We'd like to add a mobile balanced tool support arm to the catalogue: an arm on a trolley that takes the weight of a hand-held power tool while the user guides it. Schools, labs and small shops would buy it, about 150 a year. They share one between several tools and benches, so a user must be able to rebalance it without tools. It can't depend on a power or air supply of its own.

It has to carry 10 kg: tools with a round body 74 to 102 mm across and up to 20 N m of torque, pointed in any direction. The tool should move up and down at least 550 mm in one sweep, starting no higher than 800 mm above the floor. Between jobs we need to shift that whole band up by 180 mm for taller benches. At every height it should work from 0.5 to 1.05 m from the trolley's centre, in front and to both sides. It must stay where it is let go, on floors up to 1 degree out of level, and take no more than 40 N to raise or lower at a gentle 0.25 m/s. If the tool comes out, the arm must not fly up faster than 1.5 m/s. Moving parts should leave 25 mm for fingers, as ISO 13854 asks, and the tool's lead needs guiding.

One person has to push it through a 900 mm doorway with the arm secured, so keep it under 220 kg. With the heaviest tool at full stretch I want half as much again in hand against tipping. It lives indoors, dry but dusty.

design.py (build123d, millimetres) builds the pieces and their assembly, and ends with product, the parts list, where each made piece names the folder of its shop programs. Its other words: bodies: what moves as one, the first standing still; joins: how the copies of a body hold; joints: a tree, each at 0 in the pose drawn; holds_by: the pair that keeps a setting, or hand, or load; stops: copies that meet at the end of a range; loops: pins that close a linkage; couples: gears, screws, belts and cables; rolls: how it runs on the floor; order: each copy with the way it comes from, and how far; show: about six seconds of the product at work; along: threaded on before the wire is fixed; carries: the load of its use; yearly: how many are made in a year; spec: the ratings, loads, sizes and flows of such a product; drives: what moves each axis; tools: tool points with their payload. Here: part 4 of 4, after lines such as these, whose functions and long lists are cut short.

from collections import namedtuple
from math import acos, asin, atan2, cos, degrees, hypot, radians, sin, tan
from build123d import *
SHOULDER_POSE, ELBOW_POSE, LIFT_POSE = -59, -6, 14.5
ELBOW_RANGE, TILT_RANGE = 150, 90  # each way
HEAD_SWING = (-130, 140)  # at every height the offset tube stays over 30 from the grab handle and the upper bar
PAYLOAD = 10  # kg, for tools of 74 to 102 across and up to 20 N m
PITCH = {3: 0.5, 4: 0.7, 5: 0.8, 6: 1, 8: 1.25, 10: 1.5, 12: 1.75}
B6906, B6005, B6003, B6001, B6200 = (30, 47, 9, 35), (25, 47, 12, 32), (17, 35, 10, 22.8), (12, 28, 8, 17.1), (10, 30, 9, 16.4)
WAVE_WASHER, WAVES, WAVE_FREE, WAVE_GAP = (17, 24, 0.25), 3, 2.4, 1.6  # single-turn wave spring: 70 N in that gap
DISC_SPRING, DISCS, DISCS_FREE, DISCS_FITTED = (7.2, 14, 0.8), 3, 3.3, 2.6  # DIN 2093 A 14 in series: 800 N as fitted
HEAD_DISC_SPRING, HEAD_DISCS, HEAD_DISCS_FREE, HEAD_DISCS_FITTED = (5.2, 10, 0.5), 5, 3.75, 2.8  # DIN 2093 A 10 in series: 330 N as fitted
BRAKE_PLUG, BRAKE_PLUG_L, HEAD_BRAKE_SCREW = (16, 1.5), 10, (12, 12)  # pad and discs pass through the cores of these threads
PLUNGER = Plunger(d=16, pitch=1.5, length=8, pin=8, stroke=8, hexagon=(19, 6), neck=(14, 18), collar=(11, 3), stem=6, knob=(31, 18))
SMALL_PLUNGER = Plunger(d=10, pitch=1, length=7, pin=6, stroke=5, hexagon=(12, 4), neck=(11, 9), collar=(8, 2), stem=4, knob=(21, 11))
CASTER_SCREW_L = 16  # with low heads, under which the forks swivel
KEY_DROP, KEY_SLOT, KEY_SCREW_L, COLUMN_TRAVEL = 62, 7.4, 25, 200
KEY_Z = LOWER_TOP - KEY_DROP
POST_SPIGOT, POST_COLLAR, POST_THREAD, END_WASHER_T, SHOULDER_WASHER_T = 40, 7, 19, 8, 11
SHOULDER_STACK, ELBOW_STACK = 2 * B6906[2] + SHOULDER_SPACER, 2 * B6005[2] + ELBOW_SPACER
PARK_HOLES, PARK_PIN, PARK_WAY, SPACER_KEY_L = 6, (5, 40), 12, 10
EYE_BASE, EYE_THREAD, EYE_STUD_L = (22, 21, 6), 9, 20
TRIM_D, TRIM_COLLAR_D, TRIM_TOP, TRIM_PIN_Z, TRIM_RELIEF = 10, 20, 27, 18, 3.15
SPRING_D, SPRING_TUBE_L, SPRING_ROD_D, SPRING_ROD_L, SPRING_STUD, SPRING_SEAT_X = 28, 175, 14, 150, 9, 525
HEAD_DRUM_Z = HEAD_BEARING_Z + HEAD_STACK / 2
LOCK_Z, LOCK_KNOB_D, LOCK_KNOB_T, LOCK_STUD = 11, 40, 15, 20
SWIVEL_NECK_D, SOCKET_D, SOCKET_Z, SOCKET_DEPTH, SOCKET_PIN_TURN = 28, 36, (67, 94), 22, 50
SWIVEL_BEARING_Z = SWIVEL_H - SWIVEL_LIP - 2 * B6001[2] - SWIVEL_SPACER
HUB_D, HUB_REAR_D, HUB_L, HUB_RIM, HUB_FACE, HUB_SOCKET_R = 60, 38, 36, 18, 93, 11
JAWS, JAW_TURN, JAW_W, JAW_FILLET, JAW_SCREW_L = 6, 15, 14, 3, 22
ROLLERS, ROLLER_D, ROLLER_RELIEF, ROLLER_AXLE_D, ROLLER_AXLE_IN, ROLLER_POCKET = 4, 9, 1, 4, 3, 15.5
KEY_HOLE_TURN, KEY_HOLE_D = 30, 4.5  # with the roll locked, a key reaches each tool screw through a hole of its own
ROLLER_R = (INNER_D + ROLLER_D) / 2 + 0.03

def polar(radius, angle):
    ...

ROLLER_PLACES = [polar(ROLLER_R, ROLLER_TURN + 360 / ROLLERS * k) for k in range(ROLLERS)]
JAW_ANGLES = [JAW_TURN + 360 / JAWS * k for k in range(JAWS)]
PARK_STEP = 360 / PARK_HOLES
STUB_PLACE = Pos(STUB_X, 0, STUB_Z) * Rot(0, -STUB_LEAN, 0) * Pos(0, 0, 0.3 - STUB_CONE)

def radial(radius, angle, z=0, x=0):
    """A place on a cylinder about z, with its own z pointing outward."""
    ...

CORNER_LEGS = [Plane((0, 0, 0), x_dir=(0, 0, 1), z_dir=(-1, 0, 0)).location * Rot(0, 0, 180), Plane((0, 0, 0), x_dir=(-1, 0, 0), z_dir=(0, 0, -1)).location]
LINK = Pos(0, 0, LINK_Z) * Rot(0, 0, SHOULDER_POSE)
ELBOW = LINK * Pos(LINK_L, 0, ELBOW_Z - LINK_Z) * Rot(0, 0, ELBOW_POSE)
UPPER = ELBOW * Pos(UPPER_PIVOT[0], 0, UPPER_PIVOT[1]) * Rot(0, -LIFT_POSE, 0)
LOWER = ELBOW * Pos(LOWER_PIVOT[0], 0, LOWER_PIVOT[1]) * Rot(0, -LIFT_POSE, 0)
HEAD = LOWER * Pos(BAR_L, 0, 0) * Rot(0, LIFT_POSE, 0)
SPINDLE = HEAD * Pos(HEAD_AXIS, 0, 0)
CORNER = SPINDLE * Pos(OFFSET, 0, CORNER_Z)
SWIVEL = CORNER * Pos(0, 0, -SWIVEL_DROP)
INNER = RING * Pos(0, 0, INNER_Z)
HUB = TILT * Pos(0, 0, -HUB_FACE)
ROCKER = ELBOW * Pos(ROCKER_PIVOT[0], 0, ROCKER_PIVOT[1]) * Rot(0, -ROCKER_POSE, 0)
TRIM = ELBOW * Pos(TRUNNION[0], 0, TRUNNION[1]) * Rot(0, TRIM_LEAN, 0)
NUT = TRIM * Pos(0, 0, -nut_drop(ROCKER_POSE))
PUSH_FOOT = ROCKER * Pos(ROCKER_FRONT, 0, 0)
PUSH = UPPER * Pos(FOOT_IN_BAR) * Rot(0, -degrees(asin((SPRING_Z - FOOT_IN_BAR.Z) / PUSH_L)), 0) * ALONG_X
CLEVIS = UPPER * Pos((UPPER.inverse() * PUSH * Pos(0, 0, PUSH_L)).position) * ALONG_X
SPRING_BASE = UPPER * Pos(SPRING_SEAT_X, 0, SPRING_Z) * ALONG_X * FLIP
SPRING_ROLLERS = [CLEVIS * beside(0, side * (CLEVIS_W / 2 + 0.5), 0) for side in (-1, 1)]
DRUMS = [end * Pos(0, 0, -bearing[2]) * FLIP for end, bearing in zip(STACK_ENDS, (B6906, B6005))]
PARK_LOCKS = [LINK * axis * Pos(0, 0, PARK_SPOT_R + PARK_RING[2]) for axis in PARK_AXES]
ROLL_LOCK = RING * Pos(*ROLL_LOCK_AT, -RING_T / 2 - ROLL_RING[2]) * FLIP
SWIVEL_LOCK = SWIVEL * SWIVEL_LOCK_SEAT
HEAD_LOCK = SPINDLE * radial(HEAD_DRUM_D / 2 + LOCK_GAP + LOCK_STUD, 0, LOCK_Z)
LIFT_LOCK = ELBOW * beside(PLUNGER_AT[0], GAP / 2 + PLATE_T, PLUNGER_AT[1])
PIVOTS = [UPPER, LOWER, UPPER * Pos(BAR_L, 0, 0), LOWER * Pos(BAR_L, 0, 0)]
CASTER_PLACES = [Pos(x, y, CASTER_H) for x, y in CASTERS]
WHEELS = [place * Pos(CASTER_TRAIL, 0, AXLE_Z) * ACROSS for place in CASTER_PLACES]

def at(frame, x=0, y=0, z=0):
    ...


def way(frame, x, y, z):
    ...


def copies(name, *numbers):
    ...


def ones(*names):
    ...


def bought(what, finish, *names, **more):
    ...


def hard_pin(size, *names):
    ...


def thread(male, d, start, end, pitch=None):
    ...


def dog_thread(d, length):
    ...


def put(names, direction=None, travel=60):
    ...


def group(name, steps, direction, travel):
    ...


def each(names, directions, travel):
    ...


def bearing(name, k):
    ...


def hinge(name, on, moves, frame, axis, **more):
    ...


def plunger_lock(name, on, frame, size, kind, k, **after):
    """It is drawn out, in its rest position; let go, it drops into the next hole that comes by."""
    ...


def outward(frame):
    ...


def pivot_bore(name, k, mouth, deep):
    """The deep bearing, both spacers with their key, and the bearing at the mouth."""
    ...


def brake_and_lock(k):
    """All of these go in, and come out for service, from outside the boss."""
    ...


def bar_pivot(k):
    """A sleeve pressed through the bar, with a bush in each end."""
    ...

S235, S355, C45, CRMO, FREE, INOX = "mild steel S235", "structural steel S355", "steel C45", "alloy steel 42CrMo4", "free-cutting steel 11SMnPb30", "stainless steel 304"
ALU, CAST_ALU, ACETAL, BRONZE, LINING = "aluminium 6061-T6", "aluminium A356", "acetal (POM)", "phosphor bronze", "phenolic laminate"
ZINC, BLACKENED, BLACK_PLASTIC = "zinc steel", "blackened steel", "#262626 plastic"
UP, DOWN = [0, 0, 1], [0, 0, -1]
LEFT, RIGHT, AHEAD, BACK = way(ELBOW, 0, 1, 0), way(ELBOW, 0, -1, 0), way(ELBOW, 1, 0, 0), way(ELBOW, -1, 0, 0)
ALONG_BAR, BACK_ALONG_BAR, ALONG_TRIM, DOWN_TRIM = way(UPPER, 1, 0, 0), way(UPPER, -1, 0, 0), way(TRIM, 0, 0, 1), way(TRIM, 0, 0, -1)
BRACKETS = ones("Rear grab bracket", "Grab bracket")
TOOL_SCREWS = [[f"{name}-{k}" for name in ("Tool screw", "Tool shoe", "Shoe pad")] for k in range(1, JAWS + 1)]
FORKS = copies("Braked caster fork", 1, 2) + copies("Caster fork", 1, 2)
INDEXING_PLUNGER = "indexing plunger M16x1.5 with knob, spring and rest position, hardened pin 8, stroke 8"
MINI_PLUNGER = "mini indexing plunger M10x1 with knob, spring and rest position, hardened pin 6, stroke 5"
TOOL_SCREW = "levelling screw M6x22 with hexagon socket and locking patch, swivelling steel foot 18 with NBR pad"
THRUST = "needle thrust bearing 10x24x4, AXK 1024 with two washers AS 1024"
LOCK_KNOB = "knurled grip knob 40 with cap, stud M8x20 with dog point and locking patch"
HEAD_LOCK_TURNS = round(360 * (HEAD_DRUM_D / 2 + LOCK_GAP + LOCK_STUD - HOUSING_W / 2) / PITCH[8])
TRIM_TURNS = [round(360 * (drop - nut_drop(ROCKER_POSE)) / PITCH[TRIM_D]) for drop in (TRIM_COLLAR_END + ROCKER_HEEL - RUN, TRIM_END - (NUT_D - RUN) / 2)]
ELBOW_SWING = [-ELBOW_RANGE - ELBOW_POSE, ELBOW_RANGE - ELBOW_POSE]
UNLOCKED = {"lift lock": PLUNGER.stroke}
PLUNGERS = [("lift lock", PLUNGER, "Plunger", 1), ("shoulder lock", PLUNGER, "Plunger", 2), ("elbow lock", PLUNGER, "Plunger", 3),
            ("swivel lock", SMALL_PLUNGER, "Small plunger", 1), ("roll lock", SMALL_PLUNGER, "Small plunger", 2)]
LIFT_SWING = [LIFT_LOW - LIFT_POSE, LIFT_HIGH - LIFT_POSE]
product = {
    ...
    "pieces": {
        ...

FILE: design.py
        **bought("BEARING 6001", "steel", "Swivel bearing inner", "Swivel bearing outer"), **bought("BEARING 6200", "steel", "Clevis bearing inner", "Clevis bearing outer"),
        **bought("flanged plain bush 16x18x12, PTFE-lined, ISO 3547", "bronze", "Pivot bush", material=BRONZE),
        **bought("ribbed tube insert 50x40", BLACK_PLASTIC, "Bar plug", material="LDPE"),
        **bought("hook-and-loop strap 20x300", BLACK_PLASTIC, "Bar strap", material="PA6"), **bought("hook-and-loop strap 20x200", BLACK_PLASTIC, "Tube strap", material="PA6"),
        **bought("polyurethane spring sleeve 20x9 for a 12 pin, 90 Shore A", "black rubber", "Elbow buffer", material="TPU"), **bought("ORING 38.5x2", "black rubber", "Cap ring"),
        **bought("star knob 50, steel hub, bore 10 with cross hole", "#333333 plastic", "Trim knob", material="PA6-GF30"),
        **bought("star knob 40, stud M8x16", "#333333 plastic", "Head knob", material="PA6-GF30", threads=thread(True, 8, [0, 0, 0], [0, 0, -16])),
        **bought(LOCK_KNOB, BLACK_PLASTIC, "Lock knob", material="PA6-GF30", threads=dog_thread(8, LOCK_STUD)),
        **bought(LOCK_KNOB, "#d8d4d8 plastic", "Lock knob cap", material="PA6"),
        **bought(INDEXING_PLUNGER, BLACKENED, "Plunger body", material=FREE, threads=thread(True, PLUNGER.d, [0, 0, 0], [0, 0, -PLUNGER.length], PLUNGER.pitch)),
        **bought(INDEXING_PLUNGER, BLACKENED, "Plunger pin", material="bearing steel 100Cr6", grams=25),
        **bought(MINI_PLUNGER, BLACKENED, "Small plunger body", material=FREE, threads=thread(True, SMALL_PLUNGER.d, [0, 0, 0], [0, 0, -SMALL_PLUNGER.length], SMALL_PLUNGER.pitch)),
        **bought(MINI_PLUNGER, BLACKENED, "Small plunger pin", material="bearing steel 100Cr6", grams=9),
        **bought("distance ring 16.2x22x2 for indexing plungers", BLACKENED, "Park ring", material=FREE),
        **bought("distance ring 10.2x14x4 for indexing plungers", BLACKENED, "Roll ring", material=FREE),
        **bought(THRUST, "steel", "Trim washer", "Trim bearing", material="bearing steel 100Cr6"),
        **bought("low head socket cap screw M8x16, DIN 7984, 8.8", ZINC, "Caster screw", material=C45, threads=thread(True, 8, [0, 0, 0], [0, 0, -CASTER_SCREW_L])),
        **bought("ISO4762 M8x16", ZINC, "Sector screw"), **bought("ISO7380 M8x16", ZINC, "Grab screw"),
        **bought("ISO4762 M8x25", BLACKENED, "Corner screw", "End cap screw"), **bought("ISO4762 M8x30", BLACKENED, "Cap screw"), **bought("ISO4762 M8x35", BLACKENED, "Clamp screw"),
        **bought("ISO4762 M4x20", BLACKENED, "Swivel screw"), **bought("ISO7380 M10x55", BLACKENED, "Tilt screw"),
        **bought("ISO10642 M12x50", ZINC, "Handle screw"), **bought("ISO10642 M10x25", BLACKENED, "Flange screw", "Post screw"),
        **bought("ISO10642 M8x25", BLACKENED, "Plate screw"), **bought("ISO10642 M8x20", BLACKENED, "Pin screw"),
        **bought("ISO10642 M6x16", BLACKENED, "Washer screw"), **bought("ISO10642 M6x16", ZINC, "Head washer screw"),
        **bought("ISO10642 M5x16", ZINC, "Foot screw"), **bought("ISO10642 M5x12", BLACKENED, "Keeper screw"), **bought("ISO10642 M3x10", BLACKENED, "Cover screw"),
        **bought("dog point set screw M8x10, ISO 4028, 45H, with locking patch", BLACKENED, "Spacer key", material=CRMO, threads=dog_thread(8, SPACER_KEY_L)),
        **bought("dog point set screw M10x25, ISO 4028, 45H", ZINC, "Key screw", material=CRMO, threads=dog_thread(10, KEY_SCREW_L)),
        **bought("ISO4026 M8x8", BLACKENED, "Brake screw"), **bought("ISO4026 M12x12", BLACKENED, "Head brake screw"),  # with locking patch
        **bought("flat point set screw M16x1.5x10, DIN 913, with locking patch", BLACKENED, "Brake plug", material=CRMO,
                 threads=thread(True, BRAKE_PLUG[0], [0, 0, 0], [0, 0, -BRAKE_PLUG_L], BRAKE_PLUG[1])),
        **bought(f"{HEAD_DISCS} disc springs DIN 2093 A 10 in series, {HEAD_DISCS_FREE} high free", BLACKENED, "Head brake spring", material="spring steel"),
        **bought(f"{DISCS} disc springs DIN 2093 A 14 in series, {DISCS_FREE} high free", BLACKENED, "Brake spring", material="spring steel"),
        **bought("thick washer 4.3x12x1.6, DIN 7349", ZINC, "Brake washer", material=C45),
        **bought("threaded stud M6x20, DIN 976", ZINC, "Eye stud", material=S235, threads=thread(True, 6, [0, 0, 0], [0, 0, EYE_STUD_L])),
        # At 360 N each the six rubber pads press with 2 MPa and hold twice the rated torque of the thinnest tool
        **bought(TOOL_SCREW, BLACKENED, "Tool screw", material=C45, threads=thread(True, 6, [0, 0, 0], [0, 0, -JAW_SCREW_L])),
        **bought(TOOL_SCREW, BLACKENED, "Tool shoe", material=S235), **bought(TOOL_SCREW, "black rubber", "Shoe pad", material="rubber NBR"),
        **bought("ISO7040 M8", ZINC, "Clamp nut"), **bought("ISO7040 M10", ZINC, "Swivel nut"), **bought("ISO4035 M10", ZINC, "Key nut"),
        **bought("large washer 8.4x24x2, ISO 7093", ZINC, "Knob washer", material=S235), **bought("large washer 10.5x30x2.5, ISO 7093", BLACKENED, "Tilt washer", material=S235),
        **bought(f"single-turn wave spring 17x24x0.25, {WAVE_FREE} high free", BLACKENED, "Wave washer", material="spring steel", flexible=True),
        **bought("ISO2338 8x20", "steel", "Block dowel"), **bought("ISO2338 10x20", "steel", "Head dowel"),
        **bought("ISO2338 6x36", BLACKENED, "Socket pin"), **bought("ISO2338 6x40", BLACKENED, "Corner pin"),
        **hard_pin("12x36", "Elbow stop pin"), **hard_pin("6x10", "Head stop pin"), **hard_pin("4x18", "Tilt stop pin"), **hard_pin("3x20", "Knob pin"),
        **hard_pin("10x26", "Spring foot pin"), **hard_pin("10x36", "Clevis pin"),
        **hard_pin("5x28", "Yoke pin"), **hard_pin("4x20", "Roller axle"), **hard_pin("8x75", "Pad pin"),
        # The drums' pins are drawn out for service by a thread in their ends, which is left out
        **bought("hardened pull dowel 5x40, DIN 7979", "steel", "Park pin", material="bearing steel 100Cr6"),
        **bought("hardened pull dowel 5x25, DIN 7979", "steel", "Head drum pin", material="bearing steel 100Cr6"),
        **bought("hardened pull dowel 4x20, DIN 7979", "steel", "Swivel drum pin", material="bearing steel 100Cr6"),
    },
    "bodies": {
        "trolley": ["Deck-1"],
        **{f"caster {k}": [fork, f"Caster axle-{k}"] for k, fork in enumerate(FORKS, 1)},
        **{f"wheel {k}": [f"Caster wheel-{k}", f"Caster tyre-{k}"] for k in (1, 2, 3, 4)},
        "column": ones("Upper column", "Guide foot", "Column plug", "Column cap", "Column spring tube", "Shoulder post", "Shoulder inner spacer", "Park pin", "Shoulder washer", "Post screw")
        + copies("Foot screw", 1, 2) + copies("Cap screw", 1, 2, 3, 4) + copies("Shoulder bearing inner", 1, 2),
        "swing link": ones("Swing link", "Shoulder cap", "Elbow plug", "Stub", "Stub cap", "Elbow stop pin", "Elbow buffer", "Shoulder outer spacer", "Elbow outer spacer")
        + [f"{name}-{k}" for name in ("Shoulder bearing outer", "Elbow bearing outer", "Cap ring", "Spacer key", "Park ring", "Brake pad", "Brake spring", "Brake plug") for k in (1, 2)]
        + copies("Plunger body", 2, 3),
        "elbow bracket": ones("Elbow block", "Eye stud", "Eye base", "Hose eye", "Right elbow plate", "Left elbow plate", "Rocker shaft", "Elbow post", "Elbow inner spacer", "Plunger body")
        + ["Park pin-2", "End washer-1", "Post screw-2"] + copies("Elbow bearing inner", 1, 2) + copies("Block dowel", 1, 2, 3, 4)
        + copies("Plate screw", 1, 2, 3, 4) + copies("Pivot pin", 1, 2) + copies("Pin screw", 1, 2, 3, 4) + copies("Rocker spacer", 1, 2)
        + copies("Plate washer", 1, 2) + copies("Washer screw", 1, 2) + copies("Wave washer", 1, 2),
        **{name: [f"{kind} pin-{k}"] for name, _, kind, k in PLUNGERS},
        "upper bar": ones("Upper bar", "Bar plug", "Grab tube", "Spring seat", "Gas spring tube") + copies("Pivot sleeve", 1, 3) + copies("Pivot bush", 1, 2, 5, 6)
        + BRACKETS + copies("Grab screw", 1, 2) + copies("Bar strap", 1, 2),
        "lower bar": ones("Lower bar", "Lock sector", "Nut strip") + ["Bar plug-2"] + copies("Sector screw", 1, 2) + copies("Pivot sleeve", 2, 4) + copies("Pivot bush", 3, 4, 7, 8),
        "rocker": ones("Rocker", "Spring foot pin"),
        "trim nut": ["Trim nut-1"],
        "trim screw": ones("Trim screw", "Keeper", "Keeper screw", "Trim knob", "Knob pin") + copies("Trim bearing", 1, 2),
        "trunnion": ["Trunnion-1"] + copies("Plate washer", 3, 4) + copies("Washer screw", 3, 4) + copies("Trim washer", 1, 2),
        "push rod": ["Push rod-1"] + copies("Push rod eye", 1, 2),
        "spring rod": ones("Gas spring rod", "Clevis", "Clevis pin") + copies("Clevis bearing inner", 1, 2),
        **{f"clevis roller {k}": [f"Clevis bearing outer-{k}"] for k in (1, 2)},
        "head": ones("Right head plate", "Left head plate", "Head housing", "Head bolt", "Head washer", "Head washer screw", "Knob washer", "Head knob",
                     "Head outer spacer", "Head pad", "Head brake spring", "Head brake screw", "Lift pad") + copies("Pad pin", 1, 2)
        + copies("Head dowel", 1, 2) + copies("Head bearing outer", 1, 2) + copies("Pivot pin", 3, 4) + copies("Pin screw", 5, 6, 7, 8) + copies("Wave washer", 3, 4),
        "head lock": ones("Lock knob", "Lock knob cap"),
        "offset arm": ones("Head spindle", "Head inner spacer", "Head drum pin", "Head stop pin", "Head end cap", "End cap screw", "Offset tube", "Corner clamp", "Drop tube",
                           "Swivel spindle", "Socket pin", "Swivel spacer", "Swivel drum pin", "Swivel nut")
        + copies("Head bearing inner", 1, 2) + copies("Tube strap", 1, 2) + copies("Corner screw", 1, 2) + copies("Corner pin", 1, 2) + copies("Swivel bearing inner", 1, 2),
        "yoke": ones("Swivel body", "Swivel outer spacer", "Swivel cap", "Small plunger body", "Yoke", "Yoke pin", "Yoke sleeve", "Tilt hub", "Tilt pad", "Brake washer", "Brake screw")
        + ["Brake spring-3"] + copies("Swivel bearing outer", 1, 2) + copies("Swivel screw", 1, 2, 3, 4) + copies("Pivot bush", 9, 10),
        "outer ring": ones("Outer ring", "Ring cover", "Tilt axle", "Tilt stop pin", "Tilt washer", "Tilt screw", "Roll ring") + ["Small plunger body-2"]
        + copies("Cover screw", 1, 2, 3, 4) + copies("Roller axle", 1, 2, 3, 4),
        **{f"roller {k}": [f"Roller-{k}"] for k in (1, 2, 3, 4)},
        "inner ring": ["Inner ring-1"] + [name for screw in TOOL_SCREWS for name in screw],
    },
    # Every screw that is not set in use goes in with medium thread locker, as do the stub, the hose eye's stud and the push rod; the gas springs are hand-tight.
    "joins": [
        # As the casters are sold, the axle is a bolt with a lock nut and the tread is cast onto the wheel
        *[[f"Caster axle-{k}", fork, "press"] for k, fork in enumerate(FORKS, 1)],
        *[[f"Caster tyre-{k}", f"Caster wheel-{k}", "glue"] for k in (1, 2, 3, 4)],
        # MAG fillet welds on the trolley; TIG on the lugs (309L filler), the aluminium column, the offset tube and the yoke
        *[[plug, "Push handle-1", "weld"] for plug in copies("Handle plug", 1, 2)],
        *[[other, "Lower column-1", "weld"] for other in ones("Column flange", "Key boss") + copies("Clamp lug", 1, 2)],
        ["Column plug-1", "Upper column-1", "weld"], ["Offset tube-1", "Head spindle-1", "weld"],
        ["Yoke-1", "Yoke sleeve-1", "weld"], ["Yoke sleeve-1", "Tilt hub-1", "weld"],
        ["Shoulder post-1", "Column cap-1", "press"], ["Elbow post-1", "Elbow block-1", "press"],
        # In each bore the deep bearing is pressed, and the one at the mouth set in retaining compound; the link's spacers go in dry before it
        *[[f"{name} bearing outer-2", "Swing link-1", "press"] for name in ("Shoulder", "Elbow")],
        ["Head bearing outer-1", "Head housing-1", "press"], ["Swivel bearing outer-2", "Swivel body-1", "press"],
        *[[other, "Swing link-1", "glue"] for other in ones("Shoulder bearing outer", "Elbow bearing outer")],
        *[[other, "Head housing-1", "glue"] for other in ("Head bearing outer-2", "Head outer spacer-1")],
        *[[other, "Swivel body-1", "glue"] for other in ones("Swivel bearing outer", "Swivel outer spacer")],
        # The drums' pins are set in a medium retaining compound, which lets them be drawn for service
        ["Park pin-1", "Shoulder post-1", "glue"], ["Park pin-2", "Elbow post-1", "glue"],
        ["Head drum pin-1", "Head spindle-1", "glue"], ["Swivel drum pin-1", "Swivel spindle-1", "glue"],
        *[[other, "Swing link-1", "press"] for other in ones("Elbow stop pin") + copies("Cap ring", 1, 2)],
        ["Elbow buffer-1", "Elbow stop pin-1", "press"], ["Stub cap-1", "Stub-1", "glue"],
        *[[pin, "Elbow block-1", "press"] for pin in copies("Block dowel", 1, 2, 3, 4)],
        *[[f"Pivot sleeve-{k}", "Upper bar-1" if k % 2 else "Lower bar-1", "press"] for k in (1, 2, 3, 4)],
        *[[f"Pivot bush-{k}", f"Pivot sleeve-{(k + 1) // 2}" if k < 9 else "Tilt hub-1", "press"] for k in range(1, 11)],
        ["Bar plug-1", "Upper bar-1", "press"], ["Bar plug-2", "Lower bar-1", "press"],
        # The lead's straps are pulled tight round bar and tube
        *[[f"{name} strap-{k}", on, "press"] for name, on in (("Bar", "Upper bar-1"), ("Tube", "Offset tube-1")) for k in (1, 2)],
        *[[pin, "Lift pad-1", "press"] for pin in copies("Pad pin", 1, 2)],
        *[["Grab tube-1", bracket, "glue"] for bracket in BRACKETS],
        ["Spring foot pin-1", "Rocker-1", "press"], ["Knob pin-1", "Trim screw-1", "press"],
        *[[race, "Clevis pin-1", "press"] for race in copies("Clevis bearing inner", 1, 2)],
        ["Head dowel-1", "Right head plate-1", "press"], ["Head dowel-2", "Left head plate-1", "press"], ["Head stop pin-1", "Head spindle-1", "press"],
        ["Corner clamp-1", "Offset tube-1", "clamp"], ["Corner clamp-1", "Drop tube-1", "clamp"], ["Swivel cap-1", "Yoke-1", "clamp"],
        *[[pin, "Corner clamp-1", "press"] for pin in copies("Corner pin", 1, 2)],
        ["Socket pin-1", "Swivel spindle-1", "press"], ["Yoke pin-1", "Yoke-1", "press"], ["Tilt stop pin-1", "Outer ring-1", "press"],
        *[[pin, "Outer ring-1", "press"] for pin in copies("Roller axle", 1, 2, 3, 4)],
        *[[pad, shoe, "glue"] for _, shoe, pad in TOOL_SCREWS],  # as sold, the rubber is bonded to the foot
    ],
    # Every axis is guided by hand: the arm has no motor, supply, cable or board, and the tool brings its own lead and switch.
    "joints": [
        *[hinge(f"caster {k}", "trolley", f"caster {k}", place, UP) for k, place in enumerate(CASTER_PLACES, 1)],
        *[hinge(f"wheel {k}", f"caster {k}", f"wheel {k}", place, [0, 1, 0]) for k, place in enumerate(WHEELS, 1)],
        # The gas spring inside carries the 250 N of column and arm; the pinch screw then shuts the slit tube on the guide sleeve.
        # The height is set with the arm folded and the tool out, when the guides carry little moment.
        {"name": "column", "type": "slide", "on": "trolley", "moves": "column", "at": [0, 0, KEY_Z], "axis": UP, "range": [0, COLUMN_TRAVEL],
         "holds_by": ["Guide sleeve-1", "Upper column-1"]},
        # At a friction of 0.4 each drag brake gives up to 5.6 N m, which holds the loaded arm on a floor that slopes by 1 degree.
        hinge("shoulder", "column", "swing link", LINK, UP, holds_by=["Brake pad-1", "Shoulder inner spacer-1"]),
        hinge("elbow", "swing link", "elbow bracket", ELBOW * Pos(0, 0, -POST_COLLAR - ELBOW_STACK / 2), UP, range=ELBOW_SWING, holds_by=["Brake pad-2", "Elbow inner spacer-1"]),
        # Before the trolley is moved the arm is folded, and shoulder, elbow, lift and head are locked.
        plunger_lock("shoulder lock", "swing link", PARK_LOCKS[0], *PLUNGERS[1][1:], after={"shoulder": -PARK_STEP / 2 - SHOULDER_POSE}),
        plunger_lock("elbow lock", "swing link", PARK_LOCKS[1], *PLUNGERS[2][1:], after={"elbow": ELBOW_SWING[1]}),
        # With no tool in the ring the plunger is in, as drawn; it locks the lift at four heights, for a tool change, for rough trimming and for travel.
        {"name": "lift lock", "type": "slide", "on": "elbow bracket", "moves": "lift lock", "at": at(LIFT_LOCK), "axis": LEFT, "range": [0, PLUNGER.stroke],
         "holds_by": ["Plunger pin-1", "Plunger body-1"]},
        # If the rated tool slips out, the spring's damping groove brings the head to the pad at 1 m/s, with 4 J; a lift by hand at 0.25 m/s feels 6 N of it.
        hinge("lift", "elbow bracket", "lower bar", LOWER, RIGHT, range=LIFT_SWING, after=UNLOCKED, holds_by=["Wave washer-2", "Pivot bush-3"]),
        hinge("upper bar", "elbow bracket", "upper bar", UPPER, RIGHT),
        hinge("head pivot", "lower bar", "head", HEAD, RIGHT),
        hinge("rocker", "elbow bracket", "rocker", ROCKER, RIGHT),
        hinge("trunnion", "elbow bracket", "trunnion", TRIM, RIGHT),
        hinge("trim", "trunnion", "trim screw", TRIM, ALONG_TRIM, range=TRIM_TURNS, after=UNLOCKED),
        {"name": "trim nut", "type": "slide", "on": "trunnion", "moves": "trim nut", "at": at(NUT), "axis": DOWN_TRIM},
        hinge("push rod", "rocker", "push rod", PUSH_FOOT, RIGHT),
        {"name": "spring stroke", "type": "slide", "on": "upper bar", "moves": "spring rod", "at": at(SPRING_BASE, z=SPRING_TUBE_L), "axis": ALONG_BAR},
        *[hinge(f"clevis roller {k}", "spring rod", f"clevis roller {k}", place * Pos(0, 0, B6200[2] / 2), RIGHT) for k, place in enumerate(SPRING_ROLLERS, 1)],
        # Its drag brake gives up to 2 N m; a floor that slopes by 1 degree and the arm's own lean ask for 0.8 with the rated tool.
        hinge("head swing", "head", "offset arm", SPINDLE * Pos(0, 0, HEAD_DRUM_Z), UP, range=list(HEAD_SWING), holds_by=["Head pad-1", "Head inner spacer-1"]),
        hinge("swivel", "offset arm", "yoke", SWIVEL * Pos(0, 0, SWIVEL_BEARING_Z + B6001[2]), UP),
        hinge("tilt", "yoke", "outer ring", HUB * Pos(0, 0, -HUB_L / 2), AHEAD, range=[-TILT_RANGE, TILT_RANGE], holds_by=["Tilt pad-1", "Tilt axle-1"]),
        hinge("tool roll", "outer ring", "inner ring", INNER, RIGHT),
        *[hinge(f"roller {k}", "outer ring", f"roller {k}", INNER * Pos(x, y, 0), RIGHT) for k, (x, y) in enumerate(ROLLER_PLACES, 1)],
        # Roll, swivel and head swing are free as drawn. The roll lock takes the torque of a level tool; one that points down needs all three.
        plunger_lock("swivel lock", "yoke", SWIVEL_LOCK, *PLUNGERS[3][1:]),
        plunger_lock("roll lock", "outer ring", ROLL_LOCK, *PLUNGERS[4][1:], after={"tool roll": KEY_HOLE_TURN - JAW_TURN}),
        # The knob's range starts where its dog is clear, though it can be screwed right out
        {"name": "head lock", "type": "screw", "on": "head", "moves": "head lock", "at": at(HEAD_LOCK), "axis": way(HEAD_LOCK, 0, 0, -1), "pitch": PITCH[8], "range": [0, HEAD_LOCK_TURNS]},
    ],
    "loops": [
        {"between": ["upper bar", "head"], "at": at(PIVOTS[2]), "axis": RIGHT},
        {"between": ["trim nut", "rocker"], "at": at(NUT), "axis": RIGHT},
        {"between": ["push rod", "spring rod"], "at": at(CLEVIS), "axis": RIGHT},
    ],
    "couples": [
        {"follows": "trim nut", "drive": "trim", "ratio": PITCH[TRIM_D] / 360, "between": ["Trim nut-1", "Trim screw-1"]},
        *[{"follows": f"roller {k}", "drive": "tool roll", "between": [f"Roller-{k}", "Inner ring-1"], "friction": True} for k in (1, 2, 3, 4)],
    ],
    "drives": [],
    "stops": [
        *[{"joint": "column", "at": end, "between": ["Upper column-1", "Key screw-1"]} for end in (0, COLUMN_TRAVEL)],
        *[{"joint": "elbow", "at": end, "between": ["Elbow block-1", "Elbow buffer-1"]} for end in ELBOW_SWING],
        {"joint": "lift", "at": LIFT_SWING[0], "between": ["Lower bar-1", "Lift pad-1"]},
        {"joint": "lift", "at": LIFT_SWING[1], "between": ["Upper bar-1", "Lift pad-1"]},
        *[{"joint": name, "at": end, "between": [f"{kind} pin-{k}", f"{kind} body-{k}"]} for name, size, kind, k in PLUNGERS for end in (0, size.stroke)],
        {"joint": "trim", "at": TRIM_TURNS[0], "between": ["Trim screw-1", "Rocker-1"]},
        {"joint": "trim", "at": TRIM_TURNS[1], "between": ["Keeper-1", "Trim nut-1"]},
        {"joint": "head lock", "at": HEAD_LOCK_TURNS, "between": ["Lock knob-1", "Head housing-1"]},
        *[{"joint": "head swing", "at": end, "between": ["Head stop pin-1", "Head housing-1"]} for end in HEAD_SWING],
        *[{"joint": "tilt", "at": end, "between": ["Tilt stop pin-1", "Tilt hub-1"]} for end in (-TILT_RANGE, TILT_RANGE)],
    ],
    "rolls": {"along": [1, 0, 0], "wheels": [[f"wheel {k}", f"Caster tyre-{k}"] for k in (1, 2, 3, 4)]},
    "tools": [{"on": "Inner ring-1", "at": at(INNER), "payload_kg": PAYLOAD}],
    "carries": [{"on": ["Inner ring-1"], "newtons": 10 * PAYLOAD}],
    "spec": {"grams": 190000},
    "order": [
        put("Deck-1"),
        *[put([fork] + [f"Caster {part}-{k}" for part in ("plate", "axle", "wheel", "tyre")], DOWN, 30) for k, fork in enumerate(FORKS, 1)],
        put(copies("Caster screw", *range(1, 17)), DOWN, 20),
        *group("push handle", [put("Push handle-1"), put(copies("Handle plug", 1, 2), DOWN, 40)], UP, 30),
        put(copies("Handle screw", 1, 2), DOWN, 60),
        *group("lower column", [put("Column flange-1"), put("Lower column-1", UP, 30), put("Key boss-1", [0, 1, 0], 10), put(copies("Clamp lug", 1, 2), [0, -1, 0], 40)], UP, 30),
        put(copies("Flange screw", 1, 2, 3, 4), UP, 40),
        put(ones("Column spring rod", "Column spring tube"), UP, 520),
        *group("upper column", [
            put("Upper column-1"), put("Column plug-1", UP, 30), put("Guide sleeve-1", DOWN, 470), put("Guide foot-1", DOWN, 30),
            *each(copies("Foot screw", 1, 2), ([1, 0, 0], [-1, 0, 0]), 25)], UP, 850),
        put("Key screw-1", [0, 1, 0], 25), put("Key nut-1", [0, 1, 0], 15), put("Clamp screw-1", [-1, 0, 0], 45), put("Clamp nut-1", [1, 0, 0], 20),
        # With the column down, the free gas spring stands 160 above it: the post is screwed on in the open, and the column raised to meet the cap.
        *group("column cap", [put("Column cap-1"), put("Shoulder post-1", DOWN, 160)], UP, 60),
        put(copies("Cap screw", 1, 2, 3, 4), UP, 45),
        *group("swing link", [
            put("Swing link-1"),
            *pivot_bore("Shoulder", 1, DOWN, UP), *pivot_bore("Elbow", 2, UP, DOWN),
            put("Elbow stop pin-1", UP, 30), put("Elbow buffer-1", UP, 15),
            *[put(name, way(LINK * STUB_PLACE, 0, 0, 1), 30) for name in ones("Stub", "Stub cap")]], UP, 120),
        put("Park pin-1", way(DRUMS[0], 1, 0, 0), 60), *[put(name, UP, 60) for name in ones("Shoulder washer", "Post screw")], *brake_and_lock(1),
        *group("shoulder cap", [put("Shoulder cap-1"), put("Cap ring-1", DOWN, 15)], UP, 20),
        *group("elbow block", [
            put("Elbow block-1"), put("Elbow post-1", DOWN, 50), put(copies("Block dowel", 1, 2), RIGHT, 20), put(copies("Block dowel", 3, 4), LEFT, 20),
            put("Eye stud-1", RIGHT, 20)], UP, 100),
        put("Park pin-2", way(DRUMS[1], 1, 0, 0), 65), *[put(name, DOWN, 40) for name in ("End washer-1", "Post screw-2")], *brake_and_lock(2),
        *group("elbow plug", [put("Elbow plug-1"), put("Cap ring-2", UP, 15)], DOWN, 20),
        put("Left elbow plate-1", LEFT, 20), put(copies("Plate screw", 3, 4), LEFT, 30),
        put("Rocker shaft-1", RIGHT, 20), put("Plate washer-2", LEFT, 10), put("Washer screw-2", LEFT, 20), put("Rocker spacer-2", RIGHT, 80),
        *group("balancer", [
            put("Rocker-1"), put("Trim nut-1", RIGHT, 30), put("Trim screw-1", ALONG_TRIM, 50), put("Keeper-1", DOWN_TRIM, 15), put("Keeper screw-1", DOWN_TRIM, 20),
            *[put(names, ALONG_TRIM, 50) for names in (["Trim bearing-2", "Trim washer-2"], "Trunnion-1", ones("Trim washer", "Trim bearing"), "Trim knob-1")],
            put("Knob pin-1", RIGHT, 30)], RIGHT, 90),
        put("Plate washer-4", LEFT, 10), put("Washer screw-4", LEFT, 20),
        *group("upper bar", [
            put("Upper bar-1"), put(copies("Bar strap", 1, 2), ALONG_BAR, 350), put("Spring seat-1", ALONG_BAR, 70), *bar_pivot(3), put("Bar plug-1", ALONG_BAR, 20),
            *group("grab handle", [put("Grab tube-1"), *each(BRACKETS, (BACK_ALONG_BAR, ALONG_BAR), 20)], RIGHT, 30), put(copies("Grab screw", 1, 2), LEFT, 70),
            put(ones("Gas spring rod", "Gas spring tube"), BACK_ALONG_BAR, 560), *bar_pivot(1),
            {"group": "push rod", "steps": [
                put("Push rod-1"), *each(copies("Push rod eye", 1, 2), (way(PUSH, 0, 0, -1), outward(PUSH)), 15), put("Clevis-1", ALONG_BAR, 40), put("Clevis pin-1", RIGHT, 40),
                put(bearing("Clevis", 1), RIGHT, 15), put(bearing("Clevis", 2), LEFT, 15)]},
            {"put": ["@push rod"], "path": [way(UPPER, -50, 0, 0), way(UPPER, 0, 0, -45)]}], way(UPPER, 0, 0, 1), 70),
        put("Spring foot pin-1", RIGHT, 30), put("Pivot pin-1", RIGHT, 80), put("Pin screw-2", LEFT, 30),
        *group("lower bar", [
            put("Lower bar-1"), bar_pivot(2)[0], put("Lock sector-1", LEFT, 15), *bar_pivot(2)[1:], *bar_pivot(4), put("Bar plug-2", ALONG_BAR, 20),
            {"put": ["Nut strip-1"], "path": [way(LOWER, 0, -15, 0), way(LOWER, 0, 0, 40)]}, put(copies("Sector screw", 1, 2), LEFT, 25)], DOWN, 70),
        put("Pivot pin-2", RIGHT, 80), put("Pin screw-4", LEFT, 30), put(ones("Plunger body", "Plunger pin"), LEFT, 25),
        put("Rocker spacer-1", RIGHT, 40), put(copies("Wave washer", 1, 2), RIGHT, 10),

        put("Right elbow plate-1", RIGHT, 20), put(copies("Plate screw", 1, 2) + copies("Pin screw", 1, 3), RIGHT, 30),
        put(copies("Plate washer", 1, 3), RIGHT, 10), put(copies("Washer screw", 1, 3), RIGHT, 20), put("Eye base-1", RIGHT, 20), put("Hose eye-1", RIGHT, 20),
        # At the top of the lift, with the trim wound to its stop, the linkage spans the gas spring's free length:
        # the front pins go in, and come out for service, without load.
        put(copies("Pivot pin", 3, 4), RIGHT, 80), put(copies("Wave washer", 3, 4), RIGHT, 10),
        *group("left head plate", [put("Left head plate-1"), put("Head dowel-2", RIGHT, 15)], LEFT, 30), put(copies("Pin screw", 6, 8), LEFT, 30),
        *group("lift pad", [put("Lift pad-1"), put(copies("Pad pin", 1, 2), RIGHT, 80)], RIGHT, 80),
        *group("right head plate", [put("Right head plate-1"), put("Head dowel-1", LEFT, 15)], RIGHT, 30), put(copies("Pin screw", 5, 7), RIGHT, 30),
        *group("head housing", [
            put("Head housing-1"), *[put(names, UP, 60) for names in (bearing("Head", 1), "Head outer spacer-1", "Head inner spacer-1", bearing("Head", 2))]], AHEAD, 80),
        *group("head bolt", [put("Head bolt-1"), put("Head washer-1", RIGHT, 10), put("Head washer screw-1", RIGHT, 20)], RIGHT, 90),
        put("Knob washer-1", LEFT, 10), put("Head knob-1", LEFT, 25),
        *group("offset tube", [put("Head spindle-1"), put("Offset tube-1", UP, 25), put("Head stop pin-1", DOWN, 60)], UP, 60),
        put("Head end cap-1", DOWN, 20), put("End cap screw-1", DOWN, 45), put("Head drum pin-1", AHEAD, 50), put(ones("Lock knob", "Lock knob cap"), AHEAD, 25),
        *[put(name, LEFT, 30) for name in ones("Head pad", "Head brake spring", "Head brake screw")],
        put(copies("Tube strap", 1, 2), AHEAD, 190),
        put("Corner clamp-1", AHEAD, 60), *[put(name, way(CORNER * CORNER_LEGS[0], -1, 0, 0), 45) for name in ones("Corner pin", "Corner screw")],
        *group("swivel", [
            put("Swivel spindle-1"), put("Drop tube-1", UP, 30), put("Socket pin-1", way(SWIVEL * radial(0, SOCKET_PIN_TURN), 0, 0, 1), 45),
            *group("swivel body", [
                put("Swivel body-1"), *[put(names, DOWN, 60) for names in (bearing("Swivel", 2), "Swivel outer spacer-1", "Swivel spacer-1", bearing("Swivel", 1))]], DOWN, 55),
            *[put(names, outward(SWIVEL_LOCK), 40) for names in ("Swivel drum pin-1", ones("Small plunger body", "Small plunger pin"))], put("Swivel nut-1", DOWN, 30)], DOWN, 55),
        *[put(name, way(CORNER * CORNER_LEGS[1], -1, 0, 0), 45) for name in ("Corner pin-2", "Corner screw-2")],
        *group("yoke", [
            put("Tilt hub-1"), put("Yoke sleeve-1", UP, 30), put("Yoke-1", UP, 45), put("Yoke pin-1", UP, 30), put("Pivot bush-9", AHEAD, 20), put("Pivot bush-10", BACK, 20),
            put("Brake screw-1", BACK, 30), *[put(name, AHEAD, 20) for name in ("Brake washer-1", "Brake spring-3", "Tilt pad-1")]], DOWN, 20),
        put("Swivel cap-1", DOWN, 20), put(copies("Swivel screw", 1, 2, 3, 4), DOWN, 35),
        *group("tool ring", [
            put("Outer ring-1"), put(copies("Roller axle", 1, 2, 3, 4), LEFT, 25),
            *group("inner ring", [
                put("Inner ring-1"), *each(TOOL_SCREWS, [way(INNER, *polar(-1, angle), 0) for angle in JAW_ANGLES], 25),
                *each(copies("Roller", *range(1, ROLLERS + 1)), [way(INNER, x / ROLLER_R, y / ROLLER_R, 0) for x, y in ROLLER_PLACES], 10)], LEFT, 30),
            put("Ring cover-1", LEFT, 10), put(copies("Cover screw", 1, 2, 3, 4), LEFT, 15),
            put("Roll ring-1", LEFT, 10), put(["Small plunger body-2", "Small plunger pin-2"], LEFT, 15),
            put("Tilt stop pin-1", BACK, 15), put("Tilt axle-1", BACK, 15)], AHEAD, 45),
        put("Tilt washer-1", BACK, 10), put("Tilt screw-1", BACK, 65),
    ],
    "show": [
        {"move": {"roll": 200, "column": 120, **UNLOCKED}, "seconds": 1.1},
        {"move": {"shoulder": -40, "elbow": 70, "lift": -50, "head swing": 50}, "seconds": 1.6},
        {"move": {"swivel": 90, "tilt": 80, "tool roll": 120}, "seconds": 1.1},
        {"move": {"shoulder": 25, "elbow": 110, "lift": 2, "head swing": -60, "swivel": -30, "tilt": -30}, "seconds": 1.5},
        {"move": {"roll": 0, "column": 0, "shoulder": 0, "elbow": 0, "lift": 0, "head swing": 0, "swivel": 0, "tilt": 0, "tool roll": 0}, "seconds": 1.3},
        {"move": {"lift lock": 0}, "seconds": 0.3},
    ],
}
